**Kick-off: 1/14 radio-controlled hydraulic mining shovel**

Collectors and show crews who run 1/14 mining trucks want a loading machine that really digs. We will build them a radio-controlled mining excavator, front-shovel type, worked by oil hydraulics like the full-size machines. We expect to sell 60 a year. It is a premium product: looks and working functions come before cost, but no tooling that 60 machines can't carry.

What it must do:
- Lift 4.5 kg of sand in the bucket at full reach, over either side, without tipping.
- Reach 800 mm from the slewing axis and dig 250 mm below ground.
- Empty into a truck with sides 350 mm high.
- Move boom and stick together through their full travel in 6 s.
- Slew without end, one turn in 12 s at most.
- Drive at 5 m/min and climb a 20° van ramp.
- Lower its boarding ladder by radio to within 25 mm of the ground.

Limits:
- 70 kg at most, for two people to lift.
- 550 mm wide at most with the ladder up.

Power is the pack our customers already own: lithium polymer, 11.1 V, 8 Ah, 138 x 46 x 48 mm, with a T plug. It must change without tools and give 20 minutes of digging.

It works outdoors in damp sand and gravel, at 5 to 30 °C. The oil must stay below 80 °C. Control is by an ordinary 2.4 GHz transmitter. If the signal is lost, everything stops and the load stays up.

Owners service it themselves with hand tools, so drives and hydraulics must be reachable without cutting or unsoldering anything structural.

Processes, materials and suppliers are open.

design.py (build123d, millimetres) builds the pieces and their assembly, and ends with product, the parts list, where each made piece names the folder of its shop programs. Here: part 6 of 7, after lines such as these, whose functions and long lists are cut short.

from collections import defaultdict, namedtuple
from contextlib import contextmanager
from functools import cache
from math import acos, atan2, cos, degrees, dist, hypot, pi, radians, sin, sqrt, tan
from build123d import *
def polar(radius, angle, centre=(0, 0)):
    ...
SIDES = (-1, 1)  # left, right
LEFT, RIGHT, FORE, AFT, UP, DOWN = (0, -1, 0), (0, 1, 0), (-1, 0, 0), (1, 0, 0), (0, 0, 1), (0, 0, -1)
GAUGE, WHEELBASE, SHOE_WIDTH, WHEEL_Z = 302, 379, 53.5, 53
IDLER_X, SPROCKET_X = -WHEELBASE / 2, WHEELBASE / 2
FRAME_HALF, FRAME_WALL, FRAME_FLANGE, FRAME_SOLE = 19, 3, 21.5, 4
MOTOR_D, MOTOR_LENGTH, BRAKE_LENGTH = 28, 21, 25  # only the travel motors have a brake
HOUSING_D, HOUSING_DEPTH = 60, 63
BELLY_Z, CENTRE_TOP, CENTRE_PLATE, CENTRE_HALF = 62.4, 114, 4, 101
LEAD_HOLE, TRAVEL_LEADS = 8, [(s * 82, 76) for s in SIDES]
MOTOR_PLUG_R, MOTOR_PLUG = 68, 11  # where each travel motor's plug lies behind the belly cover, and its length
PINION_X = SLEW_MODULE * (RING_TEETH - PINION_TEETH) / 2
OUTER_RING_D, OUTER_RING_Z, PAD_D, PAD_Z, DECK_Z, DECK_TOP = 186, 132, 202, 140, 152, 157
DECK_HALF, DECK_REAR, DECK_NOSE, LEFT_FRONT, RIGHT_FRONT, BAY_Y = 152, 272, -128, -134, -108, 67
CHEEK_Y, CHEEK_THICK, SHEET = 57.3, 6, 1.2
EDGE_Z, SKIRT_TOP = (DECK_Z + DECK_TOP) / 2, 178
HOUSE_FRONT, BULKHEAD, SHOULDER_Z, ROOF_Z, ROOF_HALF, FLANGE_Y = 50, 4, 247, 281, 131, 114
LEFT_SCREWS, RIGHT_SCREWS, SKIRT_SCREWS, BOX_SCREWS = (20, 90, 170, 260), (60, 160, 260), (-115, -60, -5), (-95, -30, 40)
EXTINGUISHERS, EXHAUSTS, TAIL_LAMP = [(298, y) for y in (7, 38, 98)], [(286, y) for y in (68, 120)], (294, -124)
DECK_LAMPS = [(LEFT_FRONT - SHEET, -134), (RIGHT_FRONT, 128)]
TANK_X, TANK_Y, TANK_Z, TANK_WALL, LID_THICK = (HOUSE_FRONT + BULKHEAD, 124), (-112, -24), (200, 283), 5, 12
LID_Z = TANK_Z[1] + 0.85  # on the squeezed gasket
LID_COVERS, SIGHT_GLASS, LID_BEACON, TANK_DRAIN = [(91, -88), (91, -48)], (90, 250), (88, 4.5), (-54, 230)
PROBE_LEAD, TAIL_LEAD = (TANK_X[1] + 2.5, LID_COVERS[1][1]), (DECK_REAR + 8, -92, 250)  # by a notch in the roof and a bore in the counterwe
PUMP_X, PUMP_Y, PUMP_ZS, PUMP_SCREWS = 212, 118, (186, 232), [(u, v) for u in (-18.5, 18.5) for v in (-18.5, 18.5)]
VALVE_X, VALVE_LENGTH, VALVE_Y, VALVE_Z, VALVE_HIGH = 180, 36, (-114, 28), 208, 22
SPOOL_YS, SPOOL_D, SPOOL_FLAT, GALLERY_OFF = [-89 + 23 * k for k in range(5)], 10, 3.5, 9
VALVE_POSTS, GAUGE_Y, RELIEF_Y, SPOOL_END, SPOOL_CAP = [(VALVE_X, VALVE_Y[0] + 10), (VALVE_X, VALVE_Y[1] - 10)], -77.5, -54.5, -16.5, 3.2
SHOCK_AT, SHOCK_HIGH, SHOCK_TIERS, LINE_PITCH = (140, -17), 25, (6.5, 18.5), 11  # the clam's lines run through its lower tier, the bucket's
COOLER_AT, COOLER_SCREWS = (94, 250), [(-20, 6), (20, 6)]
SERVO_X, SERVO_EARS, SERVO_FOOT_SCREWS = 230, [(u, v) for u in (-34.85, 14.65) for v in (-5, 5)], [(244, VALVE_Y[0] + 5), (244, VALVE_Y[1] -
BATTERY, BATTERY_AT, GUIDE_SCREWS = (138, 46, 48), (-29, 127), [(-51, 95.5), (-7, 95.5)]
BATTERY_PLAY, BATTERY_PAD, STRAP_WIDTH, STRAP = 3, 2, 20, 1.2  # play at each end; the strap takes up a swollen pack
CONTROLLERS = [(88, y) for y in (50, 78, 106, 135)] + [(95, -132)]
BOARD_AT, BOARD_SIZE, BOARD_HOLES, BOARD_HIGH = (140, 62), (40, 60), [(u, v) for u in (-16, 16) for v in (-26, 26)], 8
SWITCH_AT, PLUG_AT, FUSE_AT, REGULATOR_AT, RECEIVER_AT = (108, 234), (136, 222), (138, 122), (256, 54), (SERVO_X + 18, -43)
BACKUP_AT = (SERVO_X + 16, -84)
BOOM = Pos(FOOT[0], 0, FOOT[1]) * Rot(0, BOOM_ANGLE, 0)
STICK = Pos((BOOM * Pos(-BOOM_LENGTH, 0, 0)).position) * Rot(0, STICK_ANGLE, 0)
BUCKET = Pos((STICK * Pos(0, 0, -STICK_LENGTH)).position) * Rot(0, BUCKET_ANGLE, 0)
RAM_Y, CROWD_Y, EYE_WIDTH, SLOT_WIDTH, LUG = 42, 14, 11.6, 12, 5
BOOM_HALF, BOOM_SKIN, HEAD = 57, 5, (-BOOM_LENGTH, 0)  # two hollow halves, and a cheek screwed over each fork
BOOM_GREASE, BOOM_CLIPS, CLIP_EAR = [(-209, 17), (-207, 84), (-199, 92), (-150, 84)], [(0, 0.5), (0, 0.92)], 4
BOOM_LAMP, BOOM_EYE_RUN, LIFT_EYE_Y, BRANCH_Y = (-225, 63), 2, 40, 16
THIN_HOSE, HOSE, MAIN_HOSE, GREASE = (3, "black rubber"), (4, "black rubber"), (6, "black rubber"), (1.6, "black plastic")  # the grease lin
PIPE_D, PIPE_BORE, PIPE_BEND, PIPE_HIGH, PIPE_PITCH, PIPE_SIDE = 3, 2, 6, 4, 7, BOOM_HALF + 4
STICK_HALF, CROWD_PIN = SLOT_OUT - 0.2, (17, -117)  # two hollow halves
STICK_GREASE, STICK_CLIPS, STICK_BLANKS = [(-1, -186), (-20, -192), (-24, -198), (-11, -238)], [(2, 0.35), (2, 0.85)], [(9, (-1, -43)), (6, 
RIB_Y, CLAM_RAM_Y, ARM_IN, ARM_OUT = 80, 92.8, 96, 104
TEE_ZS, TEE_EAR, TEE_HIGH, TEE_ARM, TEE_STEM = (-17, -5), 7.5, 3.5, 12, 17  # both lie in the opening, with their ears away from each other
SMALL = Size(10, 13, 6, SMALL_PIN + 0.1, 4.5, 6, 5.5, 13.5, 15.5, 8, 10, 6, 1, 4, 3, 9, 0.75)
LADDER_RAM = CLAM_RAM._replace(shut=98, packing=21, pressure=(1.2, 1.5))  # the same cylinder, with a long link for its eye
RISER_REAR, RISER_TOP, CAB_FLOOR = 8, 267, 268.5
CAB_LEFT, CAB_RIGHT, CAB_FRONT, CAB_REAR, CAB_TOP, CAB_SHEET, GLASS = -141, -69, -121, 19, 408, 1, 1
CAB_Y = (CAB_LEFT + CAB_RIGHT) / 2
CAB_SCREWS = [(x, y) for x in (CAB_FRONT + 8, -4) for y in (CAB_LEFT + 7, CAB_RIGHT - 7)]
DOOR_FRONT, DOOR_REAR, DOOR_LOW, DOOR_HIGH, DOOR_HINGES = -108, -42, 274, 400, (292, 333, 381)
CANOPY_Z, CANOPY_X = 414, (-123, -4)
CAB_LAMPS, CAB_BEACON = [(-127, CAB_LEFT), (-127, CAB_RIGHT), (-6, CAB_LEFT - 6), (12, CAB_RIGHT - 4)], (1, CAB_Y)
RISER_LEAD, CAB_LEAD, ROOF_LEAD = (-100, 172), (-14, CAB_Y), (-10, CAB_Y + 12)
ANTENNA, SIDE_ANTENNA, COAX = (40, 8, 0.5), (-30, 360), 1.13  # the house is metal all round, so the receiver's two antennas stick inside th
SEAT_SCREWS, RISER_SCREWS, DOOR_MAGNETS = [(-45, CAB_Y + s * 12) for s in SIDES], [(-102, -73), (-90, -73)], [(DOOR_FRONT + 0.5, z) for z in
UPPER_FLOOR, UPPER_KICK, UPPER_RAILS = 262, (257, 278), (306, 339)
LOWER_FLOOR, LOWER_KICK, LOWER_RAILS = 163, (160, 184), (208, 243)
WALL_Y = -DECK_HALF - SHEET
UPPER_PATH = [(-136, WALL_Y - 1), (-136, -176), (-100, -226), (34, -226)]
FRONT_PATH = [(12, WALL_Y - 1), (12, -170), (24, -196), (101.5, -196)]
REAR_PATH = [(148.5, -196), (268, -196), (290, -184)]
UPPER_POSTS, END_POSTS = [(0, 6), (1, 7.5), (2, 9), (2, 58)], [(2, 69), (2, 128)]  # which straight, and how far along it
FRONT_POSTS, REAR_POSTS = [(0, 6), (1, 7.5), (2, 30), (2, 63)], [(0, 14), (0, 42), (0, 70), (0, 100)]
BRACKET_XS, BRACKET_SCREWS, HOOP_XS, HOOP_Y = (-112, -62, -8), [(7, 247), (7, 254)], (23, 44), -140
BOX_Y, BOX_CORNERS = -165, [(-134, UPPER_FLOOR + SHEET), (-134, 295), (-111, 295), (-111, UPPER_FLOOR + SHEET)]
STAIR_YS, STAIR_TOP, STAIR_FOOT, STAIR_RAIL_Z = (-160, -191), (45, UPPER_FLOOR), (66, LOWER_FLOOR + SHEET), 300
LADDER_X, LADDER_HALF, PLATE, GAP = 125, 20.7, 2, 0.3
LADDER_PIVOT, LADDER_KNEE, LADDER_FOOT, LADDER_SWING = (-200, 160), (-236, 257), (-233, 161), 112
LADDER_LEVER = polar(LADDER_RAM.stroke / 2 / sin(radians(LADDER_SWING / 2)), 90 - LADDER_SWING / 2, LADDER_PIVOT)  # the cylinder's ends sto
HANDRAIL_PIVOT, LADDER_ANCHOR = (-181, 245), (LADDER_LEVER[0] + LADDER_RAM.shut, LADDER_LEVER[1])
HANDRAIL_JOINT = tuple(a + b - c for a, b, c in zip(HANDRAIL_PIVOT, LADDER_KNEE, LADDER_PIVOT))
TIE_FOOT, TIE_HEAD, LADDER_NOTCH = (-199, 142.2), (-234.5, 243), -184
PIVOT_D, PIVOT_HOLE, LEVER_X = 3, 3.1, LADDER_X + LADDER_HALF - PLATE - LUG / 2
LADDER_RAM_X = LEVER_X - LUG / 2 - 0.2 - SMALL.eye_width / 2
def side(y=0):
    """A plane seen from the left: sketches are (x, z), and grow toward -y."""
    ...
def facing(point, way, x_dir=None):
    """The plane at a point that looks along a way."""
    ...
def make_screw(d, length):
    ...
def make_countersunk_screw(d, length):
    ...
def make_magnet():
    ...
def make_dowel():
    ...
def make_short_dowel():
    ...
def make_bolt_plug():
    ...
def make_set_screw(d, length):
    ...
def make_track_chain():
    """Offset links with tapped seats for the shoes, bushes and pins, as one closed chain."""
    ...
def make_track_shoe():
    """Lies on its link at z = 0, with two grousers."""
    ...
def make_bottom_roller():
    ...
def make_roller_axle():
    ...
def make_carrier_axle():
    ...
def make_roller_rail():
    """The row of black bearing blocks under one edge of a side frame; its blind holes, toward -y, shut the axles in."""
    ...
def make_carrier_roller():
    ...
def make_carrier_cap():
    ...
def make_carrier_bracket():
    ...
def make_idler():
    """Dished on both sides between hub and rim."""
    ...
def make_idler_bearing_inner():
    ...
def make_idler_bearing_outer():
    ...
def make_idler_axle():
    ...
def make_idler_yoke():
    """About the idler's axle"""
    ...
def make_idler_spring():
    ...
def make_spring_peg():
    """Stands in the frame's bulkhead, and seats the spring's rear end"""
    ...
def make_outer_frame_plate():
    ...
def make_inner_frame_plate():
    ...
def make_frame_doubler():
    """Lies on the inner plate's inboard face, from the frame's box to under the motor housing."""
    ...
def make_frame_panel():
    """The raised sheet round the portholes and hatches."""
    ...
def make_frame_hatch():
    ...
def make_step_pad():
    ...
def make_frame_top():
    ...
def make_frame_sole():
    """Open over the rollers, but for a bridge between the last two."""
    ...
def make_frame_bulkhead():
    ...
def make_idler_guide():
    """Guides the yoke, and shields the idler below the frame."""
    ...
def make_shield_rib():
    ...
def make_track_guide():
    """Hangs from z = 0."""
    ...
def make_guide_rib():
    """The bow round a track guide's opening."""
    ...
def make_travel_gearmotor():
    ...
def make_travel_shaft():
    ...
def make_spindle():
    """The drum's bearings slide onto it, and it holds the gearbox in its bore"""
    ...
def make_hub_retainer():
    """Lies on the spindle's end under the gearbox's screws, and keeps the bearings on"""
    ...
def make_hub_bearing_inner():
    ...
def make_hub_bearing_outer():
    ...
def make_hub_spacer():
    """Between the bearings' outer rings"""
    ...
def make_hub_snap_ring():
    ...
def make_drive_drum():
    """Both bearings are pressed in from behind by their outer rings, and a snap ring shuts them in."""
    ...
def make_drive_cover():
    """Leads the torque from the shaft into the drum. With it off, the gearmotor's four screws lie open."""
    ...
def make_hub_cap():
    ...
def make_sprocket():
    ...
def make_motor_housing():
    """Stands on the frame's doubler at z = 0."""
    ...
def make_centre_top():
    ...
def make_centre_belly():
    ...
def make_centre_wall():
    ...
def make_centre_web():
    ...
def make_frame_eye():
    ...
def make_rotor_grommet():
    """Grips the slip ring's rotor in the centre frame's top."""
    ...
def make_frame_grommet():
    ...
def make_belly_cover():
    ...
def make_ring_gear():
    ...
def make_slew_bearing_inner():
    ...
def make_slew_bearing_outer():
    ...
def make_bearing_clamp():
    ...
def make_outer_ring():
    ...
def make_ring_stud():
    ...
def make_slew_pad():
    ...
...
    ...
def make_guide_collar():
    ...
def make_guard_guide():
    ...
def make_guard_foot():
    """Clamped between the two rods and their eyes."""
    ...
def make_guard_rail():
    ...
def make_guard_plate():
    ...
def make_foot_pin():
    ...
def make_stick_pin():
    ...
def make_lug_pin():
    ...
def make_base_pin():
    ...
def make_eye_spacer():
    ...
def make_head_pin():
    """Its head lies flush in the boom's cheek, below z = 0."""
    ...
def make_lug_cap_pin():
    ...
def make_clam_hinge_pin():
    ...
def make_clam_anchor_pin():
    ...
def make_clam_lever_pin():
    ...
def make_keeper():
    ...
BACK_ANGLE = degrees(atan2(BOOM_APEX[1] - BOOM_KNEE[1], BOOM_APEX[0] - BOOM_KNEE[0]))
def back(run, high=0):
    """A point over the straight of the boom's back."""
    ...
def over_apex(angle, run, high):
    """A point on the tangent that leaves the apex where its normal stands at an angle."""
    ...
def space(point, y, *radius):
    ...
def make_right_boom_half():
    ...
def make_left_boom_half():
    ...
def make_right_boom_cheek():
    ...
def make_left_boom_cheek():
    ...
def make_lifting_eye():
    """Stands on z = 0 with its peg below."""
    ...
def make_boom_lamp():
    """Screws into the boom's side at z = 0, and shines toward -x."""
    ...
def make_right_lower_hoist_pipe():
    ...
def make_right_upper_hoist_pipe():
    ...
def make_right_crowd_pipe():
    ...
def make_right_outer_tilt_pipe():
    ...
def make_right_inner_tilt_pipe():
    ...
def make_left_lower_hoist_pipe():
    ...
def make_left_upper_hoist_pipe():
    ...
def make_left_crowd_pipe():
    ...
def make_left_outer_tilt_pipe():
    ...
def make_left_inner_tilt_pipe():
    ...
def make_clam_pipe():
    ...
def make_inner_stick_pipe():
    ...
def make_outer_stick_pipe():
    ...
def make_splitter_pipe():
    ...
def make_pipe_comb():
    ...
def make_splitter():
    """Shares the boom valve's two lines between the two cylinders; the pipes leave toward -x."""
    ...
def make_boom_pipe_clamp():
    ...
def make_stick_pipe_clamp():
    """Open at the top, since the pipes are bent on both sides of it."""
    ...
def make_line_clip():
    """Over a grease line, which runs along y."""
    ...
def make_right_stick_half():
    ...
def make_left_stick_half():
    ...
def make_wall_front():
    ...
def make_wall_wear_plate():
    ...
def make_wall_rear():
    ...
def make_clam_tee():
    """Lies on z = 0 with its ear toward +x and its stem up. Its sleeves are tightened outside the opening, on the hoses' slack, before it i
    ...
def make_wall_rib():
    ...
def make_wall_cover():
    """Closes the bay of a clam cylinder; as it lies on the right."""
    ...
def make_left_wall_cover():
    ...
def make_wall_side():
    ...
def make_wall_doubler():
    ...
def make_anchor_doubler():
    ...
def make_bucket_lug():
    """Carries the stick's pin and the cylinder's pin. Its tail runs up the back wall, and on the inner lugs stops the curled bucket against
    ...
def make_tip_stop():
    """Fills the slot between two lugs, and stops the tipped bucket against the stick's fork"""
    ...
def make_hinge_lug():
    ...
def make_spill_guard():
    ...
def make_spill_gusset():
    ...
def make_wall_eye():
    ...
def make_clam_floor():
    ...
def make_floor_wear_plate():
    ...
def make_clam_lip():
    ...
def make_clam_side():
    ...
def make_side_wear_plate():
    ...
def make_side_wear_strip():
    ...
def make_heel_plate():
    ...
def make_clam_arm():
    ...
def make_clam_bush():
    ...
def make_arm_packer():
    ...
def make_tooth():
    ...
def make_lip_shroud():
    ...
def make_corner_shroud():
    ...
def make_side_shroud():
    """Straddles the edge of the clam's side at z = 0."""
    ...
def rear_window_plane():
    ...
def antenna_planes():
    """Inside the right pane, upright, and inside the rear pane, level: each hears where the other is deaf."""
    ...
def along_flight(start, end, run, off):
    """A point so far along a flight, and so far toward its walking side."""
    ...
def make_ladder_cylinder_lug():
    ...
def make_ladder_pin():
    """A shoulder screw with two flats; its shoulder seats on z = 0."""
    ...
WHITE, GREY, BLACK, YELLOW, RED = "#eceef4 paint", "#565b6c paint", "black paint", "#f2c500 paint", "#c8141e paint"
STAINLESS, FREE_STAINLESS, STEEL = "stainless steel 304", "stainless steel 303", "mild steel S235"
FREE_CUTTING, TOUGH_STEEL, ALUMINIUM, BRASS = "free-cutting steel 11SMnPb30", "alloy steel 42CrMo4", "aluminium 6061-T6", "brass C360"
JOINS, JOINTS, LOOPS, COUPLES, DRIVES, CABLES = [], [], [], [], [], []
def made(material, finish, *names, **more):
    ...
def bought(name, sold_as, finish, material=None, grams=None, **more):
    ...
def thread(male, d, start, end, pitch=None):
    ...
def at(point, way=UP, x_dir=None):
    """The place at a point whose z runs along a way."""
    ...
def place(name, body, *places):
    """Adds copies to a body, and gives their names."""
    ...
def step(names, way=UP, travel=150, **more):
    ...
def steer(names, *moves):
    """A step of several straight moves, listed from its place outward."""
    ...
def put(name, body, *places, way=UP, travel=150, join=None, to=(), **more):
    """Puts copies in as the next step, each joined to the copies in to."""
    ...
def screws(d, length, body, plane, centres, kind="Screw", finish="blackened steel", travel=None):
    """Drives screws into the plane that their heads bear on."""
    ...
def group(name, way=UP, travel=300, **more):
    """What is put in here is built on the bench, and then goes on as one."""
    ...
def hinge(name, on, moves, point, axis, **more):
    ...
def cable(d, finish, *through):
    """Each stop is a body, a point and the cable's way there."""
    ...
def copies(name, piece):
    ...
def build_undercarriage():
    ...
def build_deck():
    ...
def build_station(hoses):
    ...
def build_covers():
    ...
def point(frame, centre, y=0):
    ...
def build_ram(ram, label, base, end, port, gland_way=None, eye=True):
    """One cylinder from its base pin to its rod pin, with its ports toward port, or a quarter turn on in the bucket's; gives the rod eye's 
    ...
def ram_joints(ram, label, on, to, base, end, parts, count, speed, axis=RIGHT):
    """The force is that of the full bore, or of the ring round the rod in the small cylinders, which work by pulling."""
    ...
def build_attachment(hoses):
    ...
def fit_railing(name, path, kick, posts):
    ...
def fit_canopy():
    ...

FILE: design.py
def build_cab():
    made(STAINLESS, WHITE, "Skirt", "Riser front", "Riser back", "Riser top", "Cab base", "Cab left side", "Cab right side", "Cab shell", "Cab front", "Canopy", "Nut strip", "Riser foot")
    made(STEEL, WHITE, "Door")
    made(STAINLESS, BLACK, "Canopy frame", "Guard fin", "Guard rod", "Door handle", "Cab handrail", "Cab gutter")
    made(ALUMINIUM, BLACK, "Canopy foot")
    made("acrylic", "#0c0e14 plastic", "Windscreen", "Rear pane", "Right pane", "Quarter pane", "Pillar pane", "Door pane")
    made("resin", "dark grey plastic", "Seat")
    for name in ("Cab hinge leaf", "Door hinge leaf"):
        bought(name, "miniature butt hinge 10 x 10, stainless", "stainless steel", "stainless steel", 0.4)
    bought("Riser grommet", "cable grommet, bore 5.5, for a hole of 8 in a sheet of 1 to 1.5", "black rubber", "rubber NBR", 0.3)
    bought("Screen", "OLED screen module 0.66 inch, 5 V, I2C", "black plastic", "FR4", 3)
    bought("Antenna", "self-adhesive film antenna 2.4 GHz, 40 x 8, with 700 of coaxial lead 1.13 and a U.FL plug", "black plastic", "PET", 0.3)  # the grams are the film's, without its lead

    weld = lambda name, where, to, way: put(name, "house", where, way=way, join="weld", to=to)
    with group("riser and cab"):
        front = put("Riser front", "house", Pos())
        rear = weld("Riser back", Pos(), front, RIGHT)
        top = weld("Riser top", Pos(), front + rear, UP)
        skirt = weld("Skirt", Pos(), front, (-1, -1, 0))
        weld("Nut strip", Pos(), front, DOWN)
        weld("Riser foot", Pos(), rear, DOWN)
        put("Riser grommet", "house", at((RISER_REAR, *RISER_LEAD), AFT), way=AFT, travel=8, join="snap", to=rear)
        put("Riser grommet", "house", at((*CAB_LEAD, RISER_TOP), DOWN), way=DOWN, travel=8, join="snap", to=top)
        put("Deck lamp", "house", at((*DECK_LAMPS[0], 164), FORE), way=FORE, travel=10, join="glue", to=skirt)
        seat = put("Seat", "house", Pos(0, CAB_Y, CAB_FLOOR))
        under = facing((0, 0, RISER_TOP), DOWN)
        put("Tapping screw", "house", *(at((*c, RISER_TOP), DOWN) for c in SEAT_SCREWS), way=DOWN, travel=15)
        put("Screen", "house", Pos(-96, CAB_Y + 17, CAB_FLOOR + 58), way=AFT, travel=5, join="glue", to=seat)
        with group("cab"):
            base = put("Cab base", "house", Pos())
            shell = weld("Cab shell", Pos(), base, AFT)
            screen = weld("Cab front", Pos(), base + shell, FORE)
            left = weld("Cab left side", Pos(0, CAB_LEFT + CAB_SHEET / 2, 0), shell + screen, LEFT)
            right = weld("Cab right side", Pos(0, CAB_RIGHT - CAB_SHEET / 2, 0), shell + screen, RIGHT)
            door = put("Door", "door", Pos(0, CAB_LEFT + CAB_SHEET / 2, 0), way=LEFT)
            for z in DOOR_HINGES:
                axis = Pos(DOOR_REAR, CAB_LEFT - 1.2, z)
                fixed, moving = step(place("Cab hinge leaf", "house", axis) + place("Door hinge leaf", "door", axis), LEFT, 10)
                JOINS.extend([[fixed, *left, "solder"], [moving, *door, "solder"]])
            glue = lambda name, body, where, to, way: put(name, body, where, way=way, travel=10, join="glue", to=to)
            for name, body, to in (("Quarter pane", "house", left), ("Pillar pane", "house", left), ("Door pane", "door", door)):
                glue(name, body, Pos(0, CAB_LEFT - GLASS / 2, 0), to, LEFT)
            glue("Windscreen", "house", Pos(CAB_FRONT - GLASS / 2, 0, 0), screen, FORE)
            panes = [("Right pane", Pos(0, CAB_RIGHT + GLASS / 2, 0), right), ("Rear pane", rear_window_plane().offset(GLASS / 2).location, shell)]
            for (name, where, wall), inside in zip(panes, antenna_planes()):
                with group(name.lower(), -inside.z_dir, 10):
                    glass = put(name, "house", where)
                    put("Antenna", "house", inside.location, way=inside.z_dir, travel=10, join="glue", to=glass)
                JOINS.append([*glass, *wall, "glue"])
            glue("Door handle", "door", Pos(), door, LEFT)
            glue("Cab handrail", "house", Pos(), left, LEFT)
            glue("Cab gutter", "house", Pos(), left, LEFT)
            for centre in DOOR_MAGNETS:  # half behind the door, as its stop and catch
                catch = place("Magnet", "house", at(space(centre, CAB_LEFT + CAB_SHEET), RIGHT))
                steer(catch, (0, 25, 0), (20, 0, 0), (0, 0, -150))
                JOINS.append([*catch, *left, "glue"])
            put("Riser grommet", "house", Pos(*ROOF_LEAD, CAB_TOP), travel=8, join="snap", to=shell)
            fit_canopy()
        screws(2.5, 5, "house", under, [(x, -y) for x, y in CAB_SCREWS])
    bought("Tapping screw", "TAPPING 2.2x6.5", "steel")
    screws(2, 6, "house", side(WALL_Y), [(x, EDGE_Z) for x in SKIRT_SCREWS])
    screws(3, 10, "house", facing((0, 0, DECK_Z), DOWN), [(x, -y) for x, y in RISER_SCREWS])
    hinge("cab door", "house", "door", (DOOR_REAR, CAB_LEFT - 1.2, DOOR_HINGES[1]), UP, range=[0, 150], holds_by="hand")  # two magnets keep it shut


def ladder_pin(body, centre):
    put("Ladder pin", body, at((LEVER_X - LUG / 2, *centre), FORE), way=FORE, travel=12)


def fit_ladder_cylinder(hoses):
    """It lies on the deck inside the house, and only its link comes out."""
    made(STEEL, GREY, "Ladder link", threads=[thread(False, SMALL.stud, (0, 0, -SMALL.eye_length - LADDER_RAM.packing), (0, 0, -SMALL.pin / 2 - LADDER_RAM.packing))])
    base, end = Vector(LADDER_RAM_X, *LADDER_ANCHOR), Vector(LADDER_RAM_X, *LADDER_LEVER)
    with group("ladder cylinder"):
        _, parts, hoses["ladder ram"] = build_ram(LADDER_RAM, "ladder", base, end, UP, FORE)
    hinge("ladder", "house", "ladder", (LADDER_X, *LADDER_PIVOT), AFT, range=[0, LADDER_SWING], holds_by="load")  # held by the oil in its cylinder
    ram_joints(LADDER_RAM, "ladder", "house", "ladder", base, end, parts, 1, 12, AFT)
    ladder_pin("house", LADDER_ANCHOR)


def build_catwalks(hoses):
    made(STAINLESS, GREY, "Upper floor", "Upper kick plate", "Upper railing", "End railing", "Grab hoop", "Catwalk bracket", "Lower floor", "Front kick plate", "Rear kick plate", "Front railing",
         "Rear railing", "Stair stringer", "Stair tread", "Stair rail", "Ladder post", "Tie lug", "Upper stringer", "Lower stringer", "Upper tread", "Lower tread", "Handrail", "Outer handrail", "Ladder tie", "Ladder lever")
    made(FREE_STAINLESS, "stainless steel", "Pivot sleeve", "Knee sleeve")
    made(STEEL, "blackened steel", "Post clamp")
    made(FREE_STAINLESS, "stainless steel", "Ladder pin", threads=[thread(True, 3, (0, 0, -LUG), (0, 0, -1))])
    made(STAINLESS, "stainless steel", "Catwalk box", "Catwalk box side")
    weld = lambda name, body, places, to, way: put(name, body, *places, way=way, join="weld", to=to)
    out = lambda s, layers: LADDER_X + s * (LADDER_HALF - PLATE / 2 + layers * (PLATE + GAP))  # the middle of a plate so many layers outside the upper stringer
    tie_x = out(-1, -2)

    with group("lower catwalk", LEFT):
        floor = put("Lower floor", "house", Pos())
        weld("Front kick plate", "house", [Pos()], floor, (-1, -1, 0))
        weld("Rear kick plate", "house", [Pos()], floor, LEFT)
        weld("Tie lug", "house", [Pos(tie_x + PLATE + GAP, 0, 0)], floor, DOWN)
        stringers = weld("Stair stringer", "house", [Pos(0, y, 0) for y in STAIR_YS], floor, UP)
        treads = [Pos(STAIR_FOOT[0] + (STAIR_TOP[0] - STAIR_FOOT[0]) * k / 5, sum(STAIR_YS) / 2, STAIR_FOOT[1] + (STAIR_TOP[1] - STAIR_FOOT[1]) * k / 5) * Rot(0, 0, 90) for k in range(1, 5)]
        weld("Stair tread", "house", treads, stringers, AFT)
        weld("Ladder post", "house", [Pos(out(s, 1), 0, 0) for s in SIDES], floor, LEFT)
        fit_railing("Front railing", FRONT_PATH, LOWER_KICK, FRONT_POSTS)
        fit_railing("Rear railing", REAR_PATH, LOWER_KICK, REAR_POSTS)
    screws(2, 8, "house", side(WALL_Y - SHEET), [(x, EDGE_Z) for x in LEFT_SCREWS])
    with group("upper catwalk", LEFT):
        floor = put("Upper floor", "house", Pos())
        weld("Upper kick plate", "house", [Pos()], floor, (-1, -1, 0))
        weld("Catwalk bracket", "house", [Pos(x, 0, 0) for x in BRACKET_XS], floor, DOWN)
        box = weld("Catwalk box", "house", [Pos()], floor, UP)
        weld("Catwalk box side", "house", [Pos(0, BOX_Y - SHEET / 2, 0)], box, UP)
        put("Grab hoop", "house", Pos(), join="solder", to=floor)
        fit_railing("Upper railing", UPPER_PATH, UPPER_KICK, UPPER_POSTS)
        fit_railing("End railing", UPPER_PATH, UPPER_KICK, END_POSTS)
        put("Stair rail", "house", Pos(), way=AFT, travel=10, join="solder", to=["End railing-1"])
    screws(2, 5, "house", side(-DECK_HALF - SHEET), [(x + u, z) for x in BRACKET_XS for u, z in BRACKET_SCREWS])

    def pivot(body, s, plate_x, centre, plates=1):
        """A sleeve, screwed to side s of the plate whose middle is at plate_x."""
        seat = facing((plate_x + s * PLATE / 2, *centre), (s, 0, 0))
        put("Pivot sleeve" if plates == 1 else "Knee sleeve", body, seat.location, way=seat.z_dir, travel=3 * plates + 1)
        screws(2, 3 * plates + PLATE, body, seat.offset(3 * plates), [(0, 0)], travel=3 * plates + 3)

    def flight(body, name, layers, start, end, runs, level):
        stringers = put(f"{name} stringer", body, *(Pos(out(s, layers), 0, 0) for s in SIDES))
        weld(f"{name} tread", body, [Pos(LADDER_X, *along_flight(start, end, run, 7.5)) * Rot(level, 0, 0) for run in runs], stringers, (0, *polar(1, level)))
        return stringers

    with group("upper flight", LEFT):
        stringers = flight("ladder", "Upper", 0, LADDER_PIVOT, LADDER_KNEE, (18, 37, 56, 75), -LADDER_SWING)
        weld("Ladder lever", "ladder", [Pos(LEVER_X, 0, 0)], stringers[1:], DOWN)
    with group("lower flight", LEFT):
        flight("lower flight", "Lower", -1, LADDER_KNEE, LADDER_FOOT, (28, 47, 66, 85), 45)
    hinge("ladder knee", "ladder", "lower flight", (LADDER_X, *LADDER_KNEE), AFT)
    for s, name in zip(SIDES, ("front", "rear")):
        pivot("ladder", s, out(s, 0), LADDER_PIVOT)
        put("Handrail", f"{name} handrail", Pos(out(s, 0), 0, 0))
        pivot(f"{name} handrail", s, out(s, 0), HANDRAIL_PIVOT)
        put("Outer handrail", f"{name} outer handrail", Pos(out(s, 1), 0, 0), way=LEFT)
        pivot(f"{name} handrail", s, out(s, 0), HANDRAIL_JOINT)
        pivot("lower flight", s, out(s, -1), LADDER_KNEE, 2)
        hinge(f"{name} handrail", "house", f"{name} handrail", (out(s, 0), *HANDRAIL_PIVOT), AFT)
        hinge(f"{name} outer handrail", f"{name} handrail", f"{name} outer handrail", (out(s, 1), *HANDRAIL_JOINT), AFT)
        LOOPS.append({"between": [f"{name} outer handrail", "lower flight"], "at": [out(s, 1), *LADDER_KNEE], "axis": list(AFT)})
    put("Ladder tie", "ladder tie", Pos(tie_x, 0, 0), way=Vector(0, *TIE_HEAD) - Vector(0, *TIE_FOOT), travel=135)
    pivot("house", -1, tie_x + PLATE + GAP, TIE_FOOT)
    pivot("lower flight", 1, out(-1, -1), TIE_HEAD)
    hinge("ladder tie", "house", "ladder tie", (tie_x, *TIE_FOOT), AFT)
    LOOPS.append({"between": ["ladder tie", "lower flight"], "at": [tie_x, *TIE_HEAD], "axis": list(AFT)})
    ladder_pin("ladder", LADDER_LEVER)


def into(end):
    """A hose end, as the last stop of a hose."""
    return end[0], end[1], -Vector(end[2])


def via(body, frame, centre, y, heading, across=0):
    """A stop at a point of a link's side view, heading at an angle in that view."""
    return body, point(frame, centre, y), point(frame, polar(1, heading), across) - frame.position


def lay_attachment_hoses(hoses):
    for s in SIDES:
        for k in range(2):
            y = s * PIPE_SIDE
            cable(*HOSE, hoses["tilt pipe", s, k], via("boom", BOOM, (-324 + 3 * k, -15 + 3 * k), y + s * 4 * (k + 1), 215), into(hoses["stick inlet", s, 1 - k]))
            cable(*HOSE, hoses["stick outlet", s, k], via("stick", STICK, (-6 + 16 * (1 - k), -176), y, 285 + 12 * (1 - k)), via("stick", STICK, (26 + 34 * (1 - k), -208), y + s * (6 + 4 * k), 10),
                  into(hoses["tilt ram", s][1 - k]))
            cable(*HOSE, hoses["tilt branch", 2 * k - 1][1 + (s > 0)], into(hoses["tilt feed", s, k]))
        cable(*HOSE, hoses["hoist pipe", s, 1], via("boom barrel", Pos(), (-237, 358), s * 60, 180), into(hoses["hoist ram", s][0]))
        cable(*HOSE, hoses["hoist pipe", s, 0], via("boom barrel", Pos(), (-210, 325), s * 66, 270), into(hoses["hoist ram", s][1]))
        cable(*HOSE, hoses["crowd pipe", s], via("boom", BOOM, (-98, -16), s * 52, 320), via("boom", BOOM, (-40, -30), s * 30, 20, -s * 0.6), into(hoses["crowd branch", s][0]))
        for t in SIDES:
            cable(*HOSE, hoses["crowd branch", s][1 + (t > 0)], via("stick barrel", Pos(), (-150, 279), t * 9 + s * 3, 195), *([] if s < 0 else [via("stick barrel", Pos(), (-185, 282), t * 6, 120)]),
                  into(hoses["crowd ram", t][s < 0]))
        y = s * 3
        cable(*HOSE, hoses["clam pipe", s], via("stick", STICK, (-32, 56), y, 235), via("stick", STICK, (-28, -8), y, 275), via("stick", STICK, (-26, -45), y, 270),
              via("stick", STICK, (-26, -185), y, 280), via("stick", STICK, (-2, -216), y, 350), via("stick", STICK, (28, -262), y, 270), via("bucket", BUCKET, (-8, TEE_ZS[s > 0]), y / 2, 180),
              into(hoses["clam tee", s][0]))
        for t in SIDES:
            cable(*THIN_HOSE, hoses["clam tee", s][1 + (t > 0)], via("bucket", BUCKET, (-31, -42), t * (36 + 4 * s), 270), via("bucket", BUCKET, (-33, -76 + 3 * s), t * 54, 90, t * 6),
                  ("bucket", point(BUCKET, (-40.5, -52 - 3 * s), t * RIB_Y), (0, t, 0)),
                  *([("bucket", point(BUCKET, (-40.5, -55), t * ARM_IN), (0, t, 0))] if s > 0 else []), into(hoses["clam ram", t][s > 0]))
        cable(*GREASE, *(via("stick", STICK, c, s * (STICK_HALF + 1), a) for c, a in zip(STICK_GREASE, (195, 195, 288, 288))))
        cable(*GREASE, *(via("boom", BOOM, c, s * (BOOM_HALF + 1), a) for c, a in zip(BOOM_GREASE, (88, 88, 351, 351))))
        cable(2.2, "black plastic", *(via("boom", BOOM, c, s * 52, a) for c, a in ((back(45, 2), BACK_ANGLE), (back(150, 2), BACK_ANGLE), (over_apex(100, 0, 3), 190), (over_apex(116, 0, 4), 206))))


def lay_house_hoses(hoses):
    stop = lambda x, y, z, way: ("house", (x, y, z), way)
    pump_ports = [[stop(PUMP_X - 48, PUMP_Y + s * 7, z, FORE) for s in SIDES] for z in PUMP_ZS]
    pressure, back_right, back_left = hoses["mains"]
    for k, (suction, delivery) in enumerate(pump_ports):
        cable(*MAIN_HOSE, hoses["tank"][1 + k], stop(156 - 10 * k, -20, 214 + 6 * k, RIGHT), stop(146 - 6 * k, 70, 214 + 12 * k, RIGHT), into(suction))
        cable(*HOSE, delivery, stop(156, 106, 186 + 30 * k, (0.3, -1, -0.3)), stop(172, 68, 174 + 6 * k, (0.6, -1, -0.7)), into(hoses["pump branch"][1 + k]))
    cable(*MAIN_HOSE, hoses["pump branch"][0], stop(239, 64, 178, (0, 0.6, 0.8)), stop(212, 75, 194, FORE), stop(177, 64, 203, (-0.6, -1, 0.3)), into(pressure))
    cable(*HOSE, stop(*SHOCK_AT, DECK_TOP + SHOCK_HIGH + 9, UP), stop(146, -26, 226, (0.5, -1, 0.8)), stop(152, -46, 230, (-0.4, -1, 0)), into(hoses["drain"]))
    cooler = [stop(HOUSE_FRONT + BULKHEAD + 70, COOLER_AT[0] + s * 14, COOLER_AT[1] + 7, AFT) for s in SIDES]
    cable(*MAIN_HOSE, stop(VALVE_X - GALLERY_OFF - 15, RELIEF_Y, VALVE_Z + VALVE_HIGH / 2 + 12, FORE), stop(142, -85, 236, LEFT), stop(168, -143, 218, AFT), into(back_left))
    cable(*MAIN_HOSE, back_right, stop(184, 74, 240, (-1, 1, 2)), into(cooler[1]))
    cable(*MAIN_HOSE, cooler[0], stop(148, 50, 260, LEFT), stop(152, -62, 250, (0, -2, -1)), into(hoses["tank"][0]))

    ends = [lambda s: hoses["clam feed", s], lambda s: hoses["tilt branch", s][0], lambda s: hoses["crowd feed", s], lambda s: hoses["hoist feed", s > 0]]
    for s in SIDES:
        high, low = 245 if s > 0 else 196, 248 if s > 0 else 168
        for k, end in enumerate(ends):
            y, target = 48 - 8 * k, end(s)
            port, between = hoses["valve", s][k + 1], SPOOL_YS[k + 1] + 11.5
            if k < 2:
                outlet, inlet = hoses["Shock valve", k, s]
                behind = [stop(196, between, 244, (1, 0.3, 0)), stop(210, between, VALVE_Z, DOWN)] if s > 0 else []
                cable(*HOSE, port, *behind, stop(192 + 6 * s, (between + inlet[1][1]) / 2 + 2, inlet[1][2] + 2 - 8 * k, (0, 1, 0)), into(inlet))
                start, inside = [outlet], stop(92, 4 + 5 * s + 10 * k, 188 + 6 * s + 6 * k, (-0.2, 1, 0.6))
            elif k == 2:
                start, inside = [port, stop(VALVE_X - 18, SPOOL_YS[k + 1] + 6, low + 4, (-1, 1, 0)) if s > 0 else stop(164, 0.5, 172, (-1, 0.3, 0.2))], stop(118, y if s > 0 else 12, high, FORE)
            else:
                cable(*HOSE, port, stop(198, 14 + 8 * s, 208 + 36 * s, AFT), stop(210, 24 + 12 * s, 182 - 6 * (s < 0), (-1, 0, -1)), into(hoses["Balance valve", s][1]))
                start, inside = [hoses["Balance valve", s][0]], stop(96, y, (high + DECK_TOP) / 2 + 6, (-1, 0, 2))
            cable(*HOSE, *start, inside, stop(HOUSE_FRONT, y, high, FORE), stop(26, y, 300, UP), stop(-14, (y + target[1].Y) / 2, 368 + s * 6, (-1, 0, 0.4)), into(target))
        round_block = [stop(164, -98, 240, FORE), stop(154, -98, 206, DOWN), stop(172, -64, 172, (1, 2, -0.5))] if s > 0 else [stop(172, -72, 174, RIGHT)]
        cable(*HOSE, hoses["valve", s][0], *round_block, into(hoses["Ladder limiter", s][1]))
        cable(*THIN_HOSE, hoses["Ladder limiter", s][0], stop(102 - 4 * s, -76, 178, LEFT), stop(120 - 6 * s, -112, 188, AFT if s < 0 else LEFT), into(hoses["ladder ram"][s > 0]))


def leads(d, colours, *through):
    """Single cores side by side."""
    for k, colour in enumerate(colours):
        off = d * (k - (len(colours) - 1) / 2)
        cable(d, f"{colour} rubber", *((body, Vector(spot) + facing(spot, way, (1, 3, 2)).x_dir * off, way) for body, spot, way in through))

def lay_leads():
    stop = lambda x, y, z, way: ("house", (x, y, z), way)
    supply, phases, lamp = ("red", "black"), ("black",) * 3, ("black",) * 2
    low, fuse = DECK_TOP + 7, (*FUSE_AT, DECK_TOP + 16)
    board = lambda u, v, way=UP: stop(BOARD_AT[0] + u, BOARD_AT[1] + v, DECK_TOP + BOARD_HIGH + 8, way)
    receiver = lambda v, way=UP: stop(RECEIVER_AT[0], RECEIVER_AT[1] + v, VALVE_Z + 25, way)
    post = lambda v, way: stop(fuse[0], fuse[1] + v, fuse[2], way)
    switch = lambda s, way: stop(HOUSE_FRONT + BULKHEAD + 22, SWITCH_AT[0] + 7 * s, SWITCH_AT[1], way)
    for s, colour in zip(SIDES, supply):
        y, z = PLUG_AT[0] + 3 * s, PLUG_AT[1]
        cable(5, f"{colour} rubber", stop(6, y, DECK_TOP + BATTERY_PAD + BATTERY[2], (1, 0, 2)), stop(HOUSE_FRONT - 12, y, z, AFT))
        cable(5, f"{colour} rubber", stop(HOUSE_FRONT + 9, y, z, AFT), post(15 + 6 * s, DOWN))
    cable(5, "red rubber", post(-9, UP), switch(1, FORE))
    cable(5, "red rubber", switch(-1, AFT), post(-21, DOWN))
    leads(1, supply, stop(*fuse, UP), stop(HOUSE_FRONT + BULKHEAD + 55, COOLER_AT[0] + 22, COOLER_AT[1] + 19, FORE))
    for k, (x, y) in enumerate(CONTROLLERS):
        half, d = (28, 3.5) if k in (2, 3) else (22.5, 2.5)
        detour = [stop(150, 20, 196, LEFT), stop(150, -100, 196, LEFT)] if y < 0 else [stop(124, y, 184, (-1, -2, -2))] if y < 100 else []
        leads(d, supply, stop(*fuse, UP), *detour, stop(x + half - 2, y, low + 7, DOWN))
        cable(1.5, "white plastic", receiver(4 * k), stop(150, y / 2, 268, FORE), *([stop(134, y, 230, DOWN)] if abs(y) > 120 else []), stop(x + half - 8, y, DECK_TOP + 14, DOWN))
    for (x, y), z in zip(CONTROLLERS[2:4], PUMP_ZS):
        leads(3, phases, stop(x, y, DECK_TOP + 14, UP), stop(170, 80, z + 22, AFT), stop(226, 80, z + 20, AFT), stop(PUMP_X + 30, PUMP_Y - 21, z, RIGHT))
    x, y = CONTROLLERS[4]
    leads(1.8, phases, stop(x - 22.5, y, low, FORE), stop(64, -60, 180, RIGHT), stop(84, -8, 200, UP), stop(PINION_X + MOTOR_D / 2, 0, 220, FORE))
    for s, (x, y), hole in zip(SIDES, CONTROLLERS, TRAVEL_LEADS):
        leads(1.8, phases, stop(x - 22.5, y, low, FORE), stop(HOUSE_FRONT, 50 + 4 * s, 174, FORE), stop(12, 14 + 4 * s, 184, (-1, -1, 0)), stop(0, 3 * s, DECK_TOP + 12, DOWN))
        frame = lambda x, y, z, way: ("undercarriage", (x, s * y, z), (way[0], s * way[1], way[2]))
        plug_end = lambda run: frame(*polar(MOTOR_PLUG_R + run, 45), BELLY_Z + CENTRE_PLATE + 3, (1, 1, 0))
        leads(1.8, phases, frame(0, 3, CENTRE_TOP - 8, DOWN), frame(14, 14, 80, (1, 1, -1.2)), plug_end(-MOTOR_PLUG))
        leads(1.8, phases, plug_end(MOTOR_PLUG), frame(80, 78, 74, (1, 0.6, 0.1)), ("undercarriage", (CENTRE_HALF, *hole), AFT),
              frame(SPROCKET_X - HOUSING_D / 2, GAUGE / 2 - FRAME_HALF - 28, WHEEL_Z, AFT))
        holes = (CENTRE_HALF, *hole), (SPROCKET_X - HOUSING_D / 2, s * (GAUGE / 2 - FRAME_HALF - 28), WHEEL_Z)
        leads(1, lamp, frame(3, 1.2, CENTRE_TOP - 8, DOWN), frame(20, 14, 88, (1, 1, -0.5)), frame(70, 72, 82, (1, 0.6, 0)),
              *(("undercarriage", (u, v - 0.8, w + 1.3), AFT) for u, v, w in holes))  # the brake's, beside the motor's
    leads(1, lamp, board(-15.5, 4), stop(HOUSE_FRONT, 50, 182, FORE), stop(12, 14, 192, (-1, -1, 0)), stop(3, 0, DECK_TOP + 12, DOWN))
    leads(2, supply, stop(*fuse, UP), stop(170, 92, 212, (1, -1, 0)), stop(246, 72, 206, (1, -0.3, -1)), stop(REGULATOR_AT[0], REGULATOR_AT[1] + 12, DECK_TOP + 10, DOWN))
    leads(2, supply, stop(REGULATOR_AT[0], REGULATOR_AT[1] - 12, DECK_TOP + 10, UP), stop(254, 20, 246, (0, -1, 0.6)), receiver(20, DOWN))
    leads(1.5, supply, stop(*BACKUP_AT, VALVE_Z + 30, UP), stop(RECEIVER_AT[0] - 8, RECEIVER_AT[1] - 19, VALVE_Z + 25, DOWN))
    for k, y in enumerate(SPOOL_YS):
        leads(1, (*supply, "white"), receiver(-4 * k - 4), stop(259, RECEIVER_AT[1] - 4 * k - 4, 239, (1, (y - RECEIVER_AT[1]) / 50, 0)), stop(264, y, 222, DOWN), stop(SERVO_X + 26.7, y, VALVE_Z, FORE))
    leads(1.5, supply, stop(*fuse, UP), board(0, 25, DOWN))
    leads(1, ("white", "black"), receiver(22), stop(180, 40, 262, FORE), board(0, -25, DOWN))
    leads(1, lamp, board(-15.5, -16), stop(136, -20, 272, LEFT), stop(*PROBE_LEAD, 276, UP), stop(*PROBE_LEAD, 294, UP), stop(110, PROBE_LEAD[1], 308, FORE), stop(*LID_COVERS[1], TANK_Z[1] + 16, DOWN))
    x, y, z = TAIL_LEAD
    leads(1, lamp, board(15.5, 0), stop(240, 30, 262, LEFT), stop(DECK_REAR - BULKHEAD, y, z, AFT), stop(x, y, z + 5, UP), stop(x, y, ROOF_Z, UP), stop(x + 3, y - 16, ROOF_Z + 4, LEFT),
          stop(TAIL_LAMP[0] - 3, TAIL_LAMP[1], ROOF_Z + 7, AFT))
    x, y, z = LID_BEACON[0], TANK_Y[0], LID_Z + LID_BEACON[1]
    leads(0.8, lamp, board(15.5, 10), stop(130, -20, 276, LEFT), stop(128, -116, 274, (-1, -1, 0)), stop(x + 15, y - 1.6, 274, FORE), stop(x + 9, y - 1.6, ROOF_Z, UP),
          stop(x + 5, y + 1, z + 8, (-1, 1, 0)), stop(x, y + 4.5, z + 4.5, DOWN), stop(x, y + 4.5, z + 1, DOWN))
    forward = stop(HOUSE_FRONT, 58, 215, FORE)
    to_riser = [board(-15.5, -2), forward, stop(24, -20, 174, LEFT), stop(RISER_REAR, *RISER_LEAD, FORE)]
    to_roof = [*to_riser, stop(*CAB_LEAD, RISER_TOP, UP), stop(*ROOF_LEAD, CAB_TOP, UP)]
    for s, colour in zip(SIDES, supply):
        aside = lambda body, spot, way, off=0.45: (body, Vector(spot) + Vector(0, s * off, 0), way)
        way_up = [*to_roof[1:], stop(ROOF_LEAD[0] + 4, ROOF_LEAD[1] - 4, CAB_TOP + 4, (1, -1, 0)), *(stop(*CAB_BEACON, CANOPY_Z + z, UP) for z in (0, 4.5))]
        cable(0.8, f"{colour} rubber", board(-15.5, -5 + 2 * s), *(aside(*each) for each in way_up), aside(*stop(*CAB_BEACON, CANOPY_Z + 10.6, UP), 2.5))
    leads(0.8, (*supply, "white", "yellow"), *to_riser, stop(*CAB_LEAD, CAB_FLOOR, UP), stop(-40, CAB_Y + 29, 276, FORE), stop(-93, CAB_Y + 14, 288, UP), stop(-95, CAB_Y + 15, CAB_FLOOR + 50, UP))
    for s, film in zip(SIDES, antenna_planes()):
        joint, beside = film.offset(ANTENNA[2]).origin, film.offset(8).origin
        cable(COAX, "black plastic", stop(RECEIVER_AT[0] - 9, RECEIVER_AT[1] + 4 * s, VALVE_Z + 25, UP), stop(150, -4 + s, 268, FORE), stop(HOUSE_FRONT, 52 + s, 215, FORE), *to_riser[2:],
              stop(*CAB_LEAD, RISER_TOP, UP), stop(CAB_LEAD[0], beside.Y, CAB_FLOOR + 40, UP), stop(beside.X, beside.Y, beside.Z - 20, UP), stop(*joint, -film.z_dir))
    for x, y in CAB_LAMPS:
        way = FORE if x < CAB_FRONT else (x - ROOF_LEAD[0], y - ROOF_LEAD[1], 0)
        under_canopy = [stop(-112, (y + CAB_Y) / 2, CAB_TOP + 3, FORE)] if x < CAB_FRONT else []
        leads(0.8, lamp, *to_roof, stop(*polar(5, degrees(atan2(way[1], way[0])), ROOF_LEAD), CAB_TOP + 4, way), *under_canopy, stop(x + (3 if x < CAB_FRONT else -3), y, CANOPY_Z - 4, way))
    leads(1, lamp, *to_riser, stop(LEFT_FRONT + SHEET, DECK_LAMPS[0][1], 164, FORE))
    leads(1, lamp, board(-15.5, 13), stop(HOUSE_FRONT, 84, 185, FORE), stop(-90, 78, 166, FORE), stop(-105.5, 108, 165, RIGHT), stop(-105.5, 124, 165, RIGHT), stop(RIGHT_FRONT - 2, DECK_LAMPS[1][1], 165, FORE))
    for s in SIDES:
        leads(1, lamp, board(-15.5, 13), forward, stop(30, s * 48, 300, UP), stop(-14, s * 52, 366, (-1, 0, 0.4)), *(via("boom", BOOM, back(run, 1.2), s * 53, BACK_ANGLE) for run in (0, 30, 66)),
              via("boom", BOOM, back(80), s * (BOOM_HALF + 1.5), 225, s), via("boom", BOOM, (BOOM_LAMP[0] + 6, BOOM_LAMP[1] + 6), s * (BOOM_HALF + 2), 235))


if __name__ == "__main__":
    build_undercarriage()

    hoses = {}
    build_deck()
    build_station(hoses)

    build_attachment(hoses)

    build_covers()
    build_cab()
    build_catwalks(hoses)

    lay_attachment_hoses(hoses)
    lay_house_hoses(hoses)
    lay_leads()

    assembly = Compound(children=[
        *copies("Centre belly", make_centre_belly()),  # Centre belly
        *copies("Centre wall", make_centre_wall()),  # Centre wall
        *copies("Centre web", make_centre_web()),  # Centre web
        *copies("Centre top", make_centre_top()),  # Centre top
        *copies("Frame eye", make_frame_eye()),  # Frame eye
        *copies("Frame sole", make_frame_sole()),  # Frame sole
        *copies("Inner frame plate", make_inner_frame_plate()),  # Inner frame plate
        *copies("Frame doubler", make_frame_doubler()),  # Frame doubler
        *copies("Frame bulkhead", make_frame_bulkhead()),  # Frame bulkhead
        *copies("Spring peg", make_spring_peg()),  # Spring peg
        *copies("Outer frame plate", make_outer_frame_plate()),  # Outer frame plate
        *copies("Idler guide", make_idler_guide()),  # Idler guide
        *copies("Shield rib", make_shield_rib()),  # Shield rib
        *copies("Track guide", make_track_guide()),  # Track guide
        *copies("Guide rib", make_guide_rib()),  # Guide rib
        *copies("Frame top", make_frame_top()),  # Frame top
        *copies("Carrier bracket", make_carrier_bracket()),  # Carrier bracket
        *copies("Frame panel", make_frame_panel()),  # Frame panel
        *copies("Frame hatch", make_frame_hatch()),  # Frame hatch
        *copies("Step pad", make_step_pad()),  # Step pad
        *copies("Roller rail", make_roller_rail()),  # Roller rail
        *copies("Roller axle", make_roller_axle()),  # Roller axle
        *copies("Bottom roller", make_bottom_roller()),  # Bottom roller
        *copies("Screw M2.5x6", make_screw(2.5, 6)),  # Screw M2.5x6
        *copies("Carrier roller", make_carrier_roller()),  # Carrier roller
        *copies("Carrier axle", make_carrier_axle()),  # Carrier axle
        *copies("Carrier cap", make_carrier_cap()),  # Carrier cap
        *copies("Idler spring", make_idler_spring()),  # Idler spring
        *copies("Idler", make_idler()),  # Idler
        *copies("Idler bearing inner", make_idler_bearing_inner()),  # Idler bearing inner
        *copies("Idler bearing outer", make_idler_bearing_outer()),  # Idler bearing outer
        *copies("Idler yoke", make_idler_yoke()),  # Idler yoke
        *copies("Idler axle", make_idler_axle()),  # Idler axle
        *copies("Spindle", make_spindle()),  # Spindle
        *copies("Travel gearmotor", make_travel_gearmotor()),  # Travel gearmotor
        *copies("Travel shaft", make_travel_shaft()),  # Travel shaft
        *copies("Screw M3x10", make_screw(3, 10)),  # Screw M3x10
        *copies("Hub bearing inner", make_hub_bearing_inner()),  # Hub bearing inner
        *copies("Hub bearing outer", make_hub_bearing_outer()),  # Hub bearing outer
        *copies("Hub spacer", make_hub_spacer()),  # Hub spacer
        *copies("Drive drum", make_drive_drum()),  # Drive drum
        *copies("Hub snap ring", make_hub_snap_ring()),  # Hub snap ring
        *copies("Hub retainer", make_hub_retainer()),  # Hub retainer
        *copies("Drive cover", make_drive_cover()),  # Drive cover
        *copies("Hub cap", make_hub_cap()),  # Hub cap
        *copies("Set screw M3x4", make_set_screw(3, 4)),  # Set screw M3x4
        *copies("Sprocket", make_sprocket()),  # Sprocket
        *copies("Screw M2x12", make_screw(2, 12)),  # Screw M2x12
        *copies("Motor housing", make_motor_housing()),  # Motor housing
        *copies("Screw M3x20", make_screw(3, 20)),  # Screw M3x20
        *copies("Track chain", make_track_chain()),  # Track chain
        *copies("Track shoe", make_track_shoe()),  # Track shoe
        *copies("Screw M2x6", make_screw(2, 6)),  # Screw M2x6
        *copies("Frame grommet", make_frame_grommet()),  # Frame grommet
        *copies("Motor socket", make_motor_socket()),  # Motor socket
        *copies("Motor plug", make_motor_plug()),  # Motor plug
        *copies("Belly cover", make_belly_cover()),  # Belly cover
        *copies("Rotor grommet", make_rotor_grommet()),  # Rotor grommet
        *copies("Ring gear", make_ring_gear()),  # Ring gear
        *copies("Outer ring", make_outer_ring()),  # Outer ring
        *copies("Ring stud", make_ring_stud()),  # Ring stud
        *copies("Slew bearing inner", make_slew_bearing_inner()),  # Slew bearing inner
        *copies("Slew bearing outer", make_slew_bearing_outer()),  # Slew bearing outer
        *copies("Bearing clamp", make_bearing_clamp()),  # Bearing clamp
        *copies("Screw M4x35", make_screw(4, 35)),  # Screw M4x35
        *copies("Slew pad", make_slew_pad()),  # Slew pad
        *copies("Dowel", make_dowel()),  # Dowel
        *copies("Deck", make_deck()),  # Deck
        *copies("Foot cheek", make_foot_cheek()),  # Foot cheek
        *copies("Hoist lug", make_hoist_lug()),  # Hoist lug
        *copies("Front bulkhead", make_front_bulkhead()),  # Front bulkhead
        *copies("Rear bulkhead", make_rear_bulkhead()),  # Rear bulkhead
        *copies("Battery stop", make_battery_stop()),  # Battery stop
        *copies("Ladder cylinder lug", make_ladder_cylinder_lug()),  # Ladder cylinder lug
        *copies("Slew gearmotor", make_slew_gearmotor()),  # Slew gearmotor
        *copies("Slew shaft", make_slew_shaft()),  # Slew shaft
        *copies("Countersunk screw M3x10", make_countersunk_screw(3, 10)),  # Countersunk screw M3x10
        *copies("Slew pinion", make_slew_pinion()),  # Slew pinion
        *copies("Pinion hanger", make_pinion_hanger()),  # Pinion hanger
        *copies("Pinion bush", make_pinion_bush()),  # Pinion bush
        *copies("Screw M4x25", make_screw(4, 25)),  # Screw M4x25
        *copies("Slip ring", make_slip_ring()),  # Slip ring
        *copies("Slip ring rotor", make_slip_ring_rotor()),  # Slip ring rotor
        *copies("Screw M3x6", make_screw(3, 6)),  # Screw M3x6
        *copies("Counterweight foot", make_counterweight_foot()),  # Counterweight foot
        *copies("Counterweight", make_counterweight()),  # Counterweight
        *copies("Screw M5x16", make_screw(5, 16)),  # Screw M5x16
        *copies("Drive controller", make_drive_controller()),  # Drive controller
        *copies("Pump controller", make_pump_controller()),  # Pump controller
        *copies("Servo regulator", make_servo_regulator()),  # Servo regulator
        *copies("Fuse holder", make_fuse_holder()),  # Fuse holder
        *copies("Board post", make_board_post()),  # Board post
        *copies("Light board", make_light_board()),  # Light board
        *copies("Main switch", make_main_switch()),  # Main switch
        *copies("Switch nut", make_switch_nut()),  # Switch nut
        *copies("Battery socket", make_battery_socket()),  # Battery socket
        *copies("Battery plug", make_battery_plug()),  # Battery plug
        *copies("Battery guide", make_battery_guide()),  # Battery guide
        *copies("Oil cooler", make_oil_cooler()),  # Oil cooler
        *copies("Balance valve", make_balance_valve()),  # Balance valve
        *copies("Shock valve", make_shock_valve()),  # Shock valve
        *copies("Screw M3x30", make_screw(3, 30)),  # Screw M3x30
        *copies("Ladder limiter", make_ladder_limiter()),  # Ladder limiter
        *copies("Small base", make_small_base()),  # Small base
        *copies("Small tube", make_small_tube()),  # Small tube
        *copies("Small rod", make_small_rod()),  # Small rod
        *copies("Small piston", make_small_piston()),  # Small piston
        *copies("Small piston seal", make_small_piston_seal()),  # Small piston seal
        *copies("Small gland", make_small_gland()),  # Small gland
        *copies("Small lock ring", make_small_lock_ring()),  # Small lock ring
        *copies("Small rod seal", make_small_rod_seal()),  # Small rod seal
        *copies("Small wiper", make_small_wiper()),  # Small wiper
        *copies("Small gland seal", make_small_gland_seal()),  # Small gland seal
        *copies("Small port elbow", make_small_port_elbow()),  # Small port elbow
        *copies("Ladder link", make_ladder_link()),  # Ladder link
        *copies("Ladder pin", make_ladder_pin()),  # Ladder pin
        *copies("Tank", make_tank()),  # Tank
        *copies("Tank gasket", make_tank_gasket()),  # Tank gasket
        *copies("Tank lid", make_tank_lid()),  # Tank lid
        *copies("Screw M2.5x16", make_screw(2.5, 16)),  # Screw M2.5x16
        *copies("Filler plug", make_filler_plug()),  # Filler plug
        *copies("Oil probe", make_oil_probe()),  # Oil probe
        *copies("Sight glass", make_sight_glass()),  # Sight glass
        *copies("Main fitting", make_main_fitting()),  # Main fitting
        *copies("Suction fitting", make_suction_fitting()),  # Suction fitting
        *copies("Screw M3x8", make_screw(3, 8)),  # Screw M3x8
        *copies("Pump bracket", make_pump_bracket()),  # Pump bracket
        *copies("Pump", make_pump()),  # Pump
        *copies("Screw M4x8", make_screw(4, 8)),  # Screw M4x8
        *copies("Hose branch", make_hose_branch()),  # Hose branch
        *copies("Pump branch", make_pump_branch()),  # Pump branch
        *copies("Valve post", make_valve_post()),  # Valve post
        *copies("Valve block", make_valve_block()),  # Valve block
        *copies("Hose fitting", make_hose_fitting()),  # Hose fitting
        *copies("Gallery plug", make_gallery_plug()),  # Gallery plug
        *copies("Relief valve", make_relief_valve()),  # Relief valve
        *copies("Gauge", make_gauge()),  # Gauge
        *copies("Spool", make_spool()),  # Spool
        *copies("Spool seal", make_spool_seal()),  # Spool seal
        *copies("Spool cap", make_spool_cap()),  # Spool cap
        *copies("Spool coupling", make_spool_coupling()),  # Spool coupling
        *copies("Servo bracket", make_servo_bracket()),  # Servo bracket
        *copies("Valve servo", make_valve_servo()),  # Valve servo
        *copies("Valve servo shaft", make_valve_servo_shaft()),  # Valve servo shaft
        *copies("Set screw M2x4", make_set_screw(2, 4)),  # Set screw M2x4
        *copies("Screw M4x30", make_screw(4, 30)),  # Screw M4x30
        *copies("Receiver", make_receiver()),  # Receiver
        *copies("Backup pack", make_backup_pack()),  # Backup pack
        *copies("Left boom half", make_left_boom_half()),  # Left boom half
        *copies("Short dowel", make_short_dowel()),  # Short dowel
        *copies("Left boom cheek", make_left_boom_cheek()),  # Left boom cheek
        *copies("Screw M4x12", make_screw(4, 12)),  # Screw M4x12
        *copies("Pivot bush", make_pivot_bush()),  # Pivot bush
        *copies("Lifting eye", make_lifting_eye()),  # Lifting eye
        *copies("Right boom half", make_right_boom_half()),  # Right boom half
        *copies("Right boom cheek", make_right_boom_cheek()),  # Right boom cheek
        *copies("Screw M4x40", make_screw(4, 40)),  # Screw M4x40
        *copies("Bolt plug", make_bolt_plug()),  # Bolt plug
        *copies("Pipe comb", make_pipe_comb()),  # Pipe comb
        *copies("Splitter", make_splitter()),  # Splitter
        *copies("Left crowd pipe", make_left_crowd_pipe()),  # Left crowd pipe
        *copies("Hose ferrule", make_hose_ferrule()),  # Hose ferrule
        *copies("Left lower hoist pipe", make_left_lower_hoist_pipe()),  # Left lower hoist pipe
        *copies("Left upper hoist pipe", make_left_upper_hoist_pipe()),  # Left upper hoist pipe
        *copies("Left outer tilt pipe", make_left_outer_tilt_pipe()),  # Left outer tilt pipe
        *copies("Left inner tilt pipe", make_left_inner_tilt_pipe()),  # Left inner tilt pipe
        *copies("Boom pipe clamp", make_boom_pipe_clamp()),  # Boom pipe clamp
        *copies("Clam pipe", make_clam_pipe()),  # Clam pipe
        *copies("Right crowd pipe", make_right_crowd_pipe()),  # Right crowd pipe
        *copies("Right lower hoist pipe", make_right_lower_hoist_pipe()),  # Right lower hoist pipe
        *copies("Right upper hoist pipe", make_right_upper_hoist_pipe()),  # Right upper hoist pipe
        *copies("Right outer tilt pipe", make_right_outer_tilt_pipe()),  # Right outer tilt pipe
        *copies("Right inner tilt pipe", make_right_inner_tilt_pipe()),  # Right inner tilt pipe
        *copies("Splitter pipe", make_splitter_pipe()),  # Splitter pipe
        *copies("Screw M2.5x8", make_screw(2.5, 8)),  # Screw M2.5x8
        *copies("Boom lamp", make_boom_lamp()),  # Boom lamp
        *copies("Large base", make_large_base()),  # Large base
        *copies("Boom tube", make_boom_tube()),  # Boom tube
        *copies("Eye bush", make_eye_bush()),  # Eye bush
        *copies("Guide collar", make_guide_collar()),  # Guide collar
        *copies("Guard guide", make_guard_guide()),  # Guard guide
        *copies("Boom rod", make_boom_rod()),  # Boom rod
        *copies("Large piston", make_large_piston()),  # Large piston
        *copies("Large piston seal", make_large_piston_seal()),  # Large piston seal
        *copies("Large gland", make_large_gland()),  # Large gland
        *copies("Large lock ring", make_large_lock_ring()),  # Large lock ring
        *copies("Large rod seal", make_large_rod_seal()),  # Large rod seal
        *copies("Large wiper", make_large_wiper()),  # Large wiper
        *copies("Large gland seal", make_large_gland_seal()),  # Large gland seal
        *copies("Port elbow", make_port_elbow()),  # Port elbow
        *copies("Guard foot", make_guard_foot()),  # Guard foot
        *copies("Guard rail", make_guard_rail()),  # Guard rail
        *copies("Guard plate", make_guard_plate()),  # Guard plate
        *copies("Rod eye", make_rod_eye()),  # Rod eye
        *copies("Head pin", make_head_pin()),  # Head pin
        *copies("Keeper", make_keeper()),  # Keeper
        *copies("Screw M1.6x5", make_screw(1.6, 5)),  # Screw M1.6x5
        *copies("Foot pin", make_foot_pin()),  # Foot pin
        *copies("Lug cap pin", make_lug_cap_pin()),  # Lug cap pin
        *copies("Stick tube", make_stick_tube()),  # Stick tube
        *copies("Stick rod", make_stick_rod()),  # Stick rod
        *copies("Feed pipe", make_feed_pipe()),  # Feed pipe
        *copies("Feed band", make_feed_band()),  # Feed band
        *copies("Left stick half", make_left_stick_half()),  # Left stick half
        *copies("Right stick half", make_right_stick_half()),  # Right stick half
        *copies("Stick pin", make_stick_pin()),  # Stick pin
        *copies("Stick pipe clamp", make_stick_pipe_clamp()),  # Stick pipe clamp
        *copies("Line clip", make_line_clip()),  # Line clip
        *copies("Inner stick pipe", make_inner_stick_pipe()),  # Inner stick pipe
        *copies("Outer stick pipe", make_outer_stick_pipe()),  # Outer stick pipe
        *copies("Eye spacer", make_eye_spacer()),  # Eye spacer
        *copies("Base pin", make_base_pin()),  # Base pin
        *copies("Lug pin", make_lug_pin()),  # Lug pin
        *copies("Wall front", make_wall_front()),  # Wall front
        *copies("Wall rib", make_wall_rib()),  # Wall rib
        *copies("Wall rear", make_wall_rear()),  # Wall rear
        *copies("Clam tee", make_clam_tee()),  # Clam tee
        *copies("Screw M2x4", make_screw(2, 4)),  # Screw M2x4
        *copies("Bucket lug", make_bucket_lug()),  # Bucket lug
        *copies("Tip stop", make_tip_stop()),  # Tip stop
        *copies("Hinge lug", make_hinge_lug()),  # Hinge lug
        *copies("Wall wear plate", make_wall_wear_plate()),  # Wall wear plate
        *copies("Spill guard", make_spill_guard()),  # Spill guard
        *copies("Spill gusset", make_spill_gusset()),  # Spill gusset
        *copies("Wall eye", make_wall_eye()),  # Wall eye
        *copies("Wall side", make_wall_side()),  # Wall side
        *copies("Wall doubler", make_wall_doubler()),  # Wall doubler
        *copies("Anchor doubler", make_anchor_doubler()),  # Anchor doubler
        *copies("Clam floor", make_clam_floor()),  # Clam floor
        *copies("Clam lip", make_clam_lip()),  # Clam lip
        *copies("Floor wear plate", make_floor_wear_plate()),  # Floor wear plate
        *copies("Clam side", make_clam_side()),  # Clam side
        *copies("Side wear plate", make_side_wear_plate()),  # Side wear plate
        *copies("Side wear strip", make_side_wear_strip()),  # Side wear strip
        *copies("Heel plate", make_heel_plate()),  # Heel plate
        *copies("Arm packer", make_arm_packer()),  # Arm packer
        *copies("Clam arm", make_clam_arm()),  # Clam arm
        *copies("Clam bush", make_clam_bush()),  # Clam bush
        *copies("Tooth", make_tooth()),  # Tooth
        *copies("Lip shroud", make_lip_shroud()),  # Lip shroud
        *copies("Corner shroud", make_corner_shroud()),  # Corner shroud
        *copies("Screw M2x8", make_screw(2, 8)),  # Screw M2x8
        *copies("Side shroud", make_side_shroud()),  # Side shroud
        *copies("Clam hinge pin", make_clam_hinge_pin()),  # Clam hinge pin
        *copies("Small rod eye", make_small_rod_eye()),  # Small rod eye
        *copies("Clam anchor pin", make_clam_anchor_pin()),  # Clam anchor pin
        *copies("Screw M1.6x4", make_screw(1.6, 4)),  # Screw M1.6x4
        *copies("Clam lever pin", make_clam_lever_pin()),  # Clam lever pin
        *copies("Left wall cover", make_left_wall_cover()),  # Left wall cover
        *copies("Wall cover", make_wall_cover()),  # Wall cover
        *copies("Bucket base", make_bucket_base()),  # Bucket base
        *copies("Bucket tube", make_bucket_tube()),  # Bucket tube
        *copies("Pipe band", make_pipe_band()),  # Pipe band
        *copies("Bucket rod", make_bucket_rod()),  # Bucket rod
        *copies("Bucket piston", make_bucket_piston()),  # Bucket piston
        *copies("Bucket piston seal", make_bucket_piston_seal()),  # Bucket piston seal
        *copies("Bucket gland", make_bucket_gland()),  # Bucket gland
        *copies("Bucket lock ring", make_bucket_lock_ring()),  # Bucket lock ring
        *copies("Bucket rod seal", make_bucket_rod_seal()),  # Bucket rod seal
        *copies("Bucket wiper", make_bucket_wiper()),  # Bucket wiper
        *copies("Bucket gland seal", make_bucket_gland_seal()),  # Bucket gland seal
        *copies("Riser pipe", make_riser_pipe()),  # Riser pipe
        *copies("Bucket relief valve", make_bucket_relief_valve()),  # Bucket relief valve
        *copies("Right panel", make_right_panel()),  # Right panel
        *copies("Magnet", make_magnet()),  # Magnet
        *copies("Pump hatch", make_pump_hatch()),  # Pump hatch

        *copies("Left panel", make_left_panel()),  # Left panel
        *copies("Door latch", make_door_latch()),  # Door latch
        *copies("Panel hinge", make_panel_hinge()),  # Panel hinge
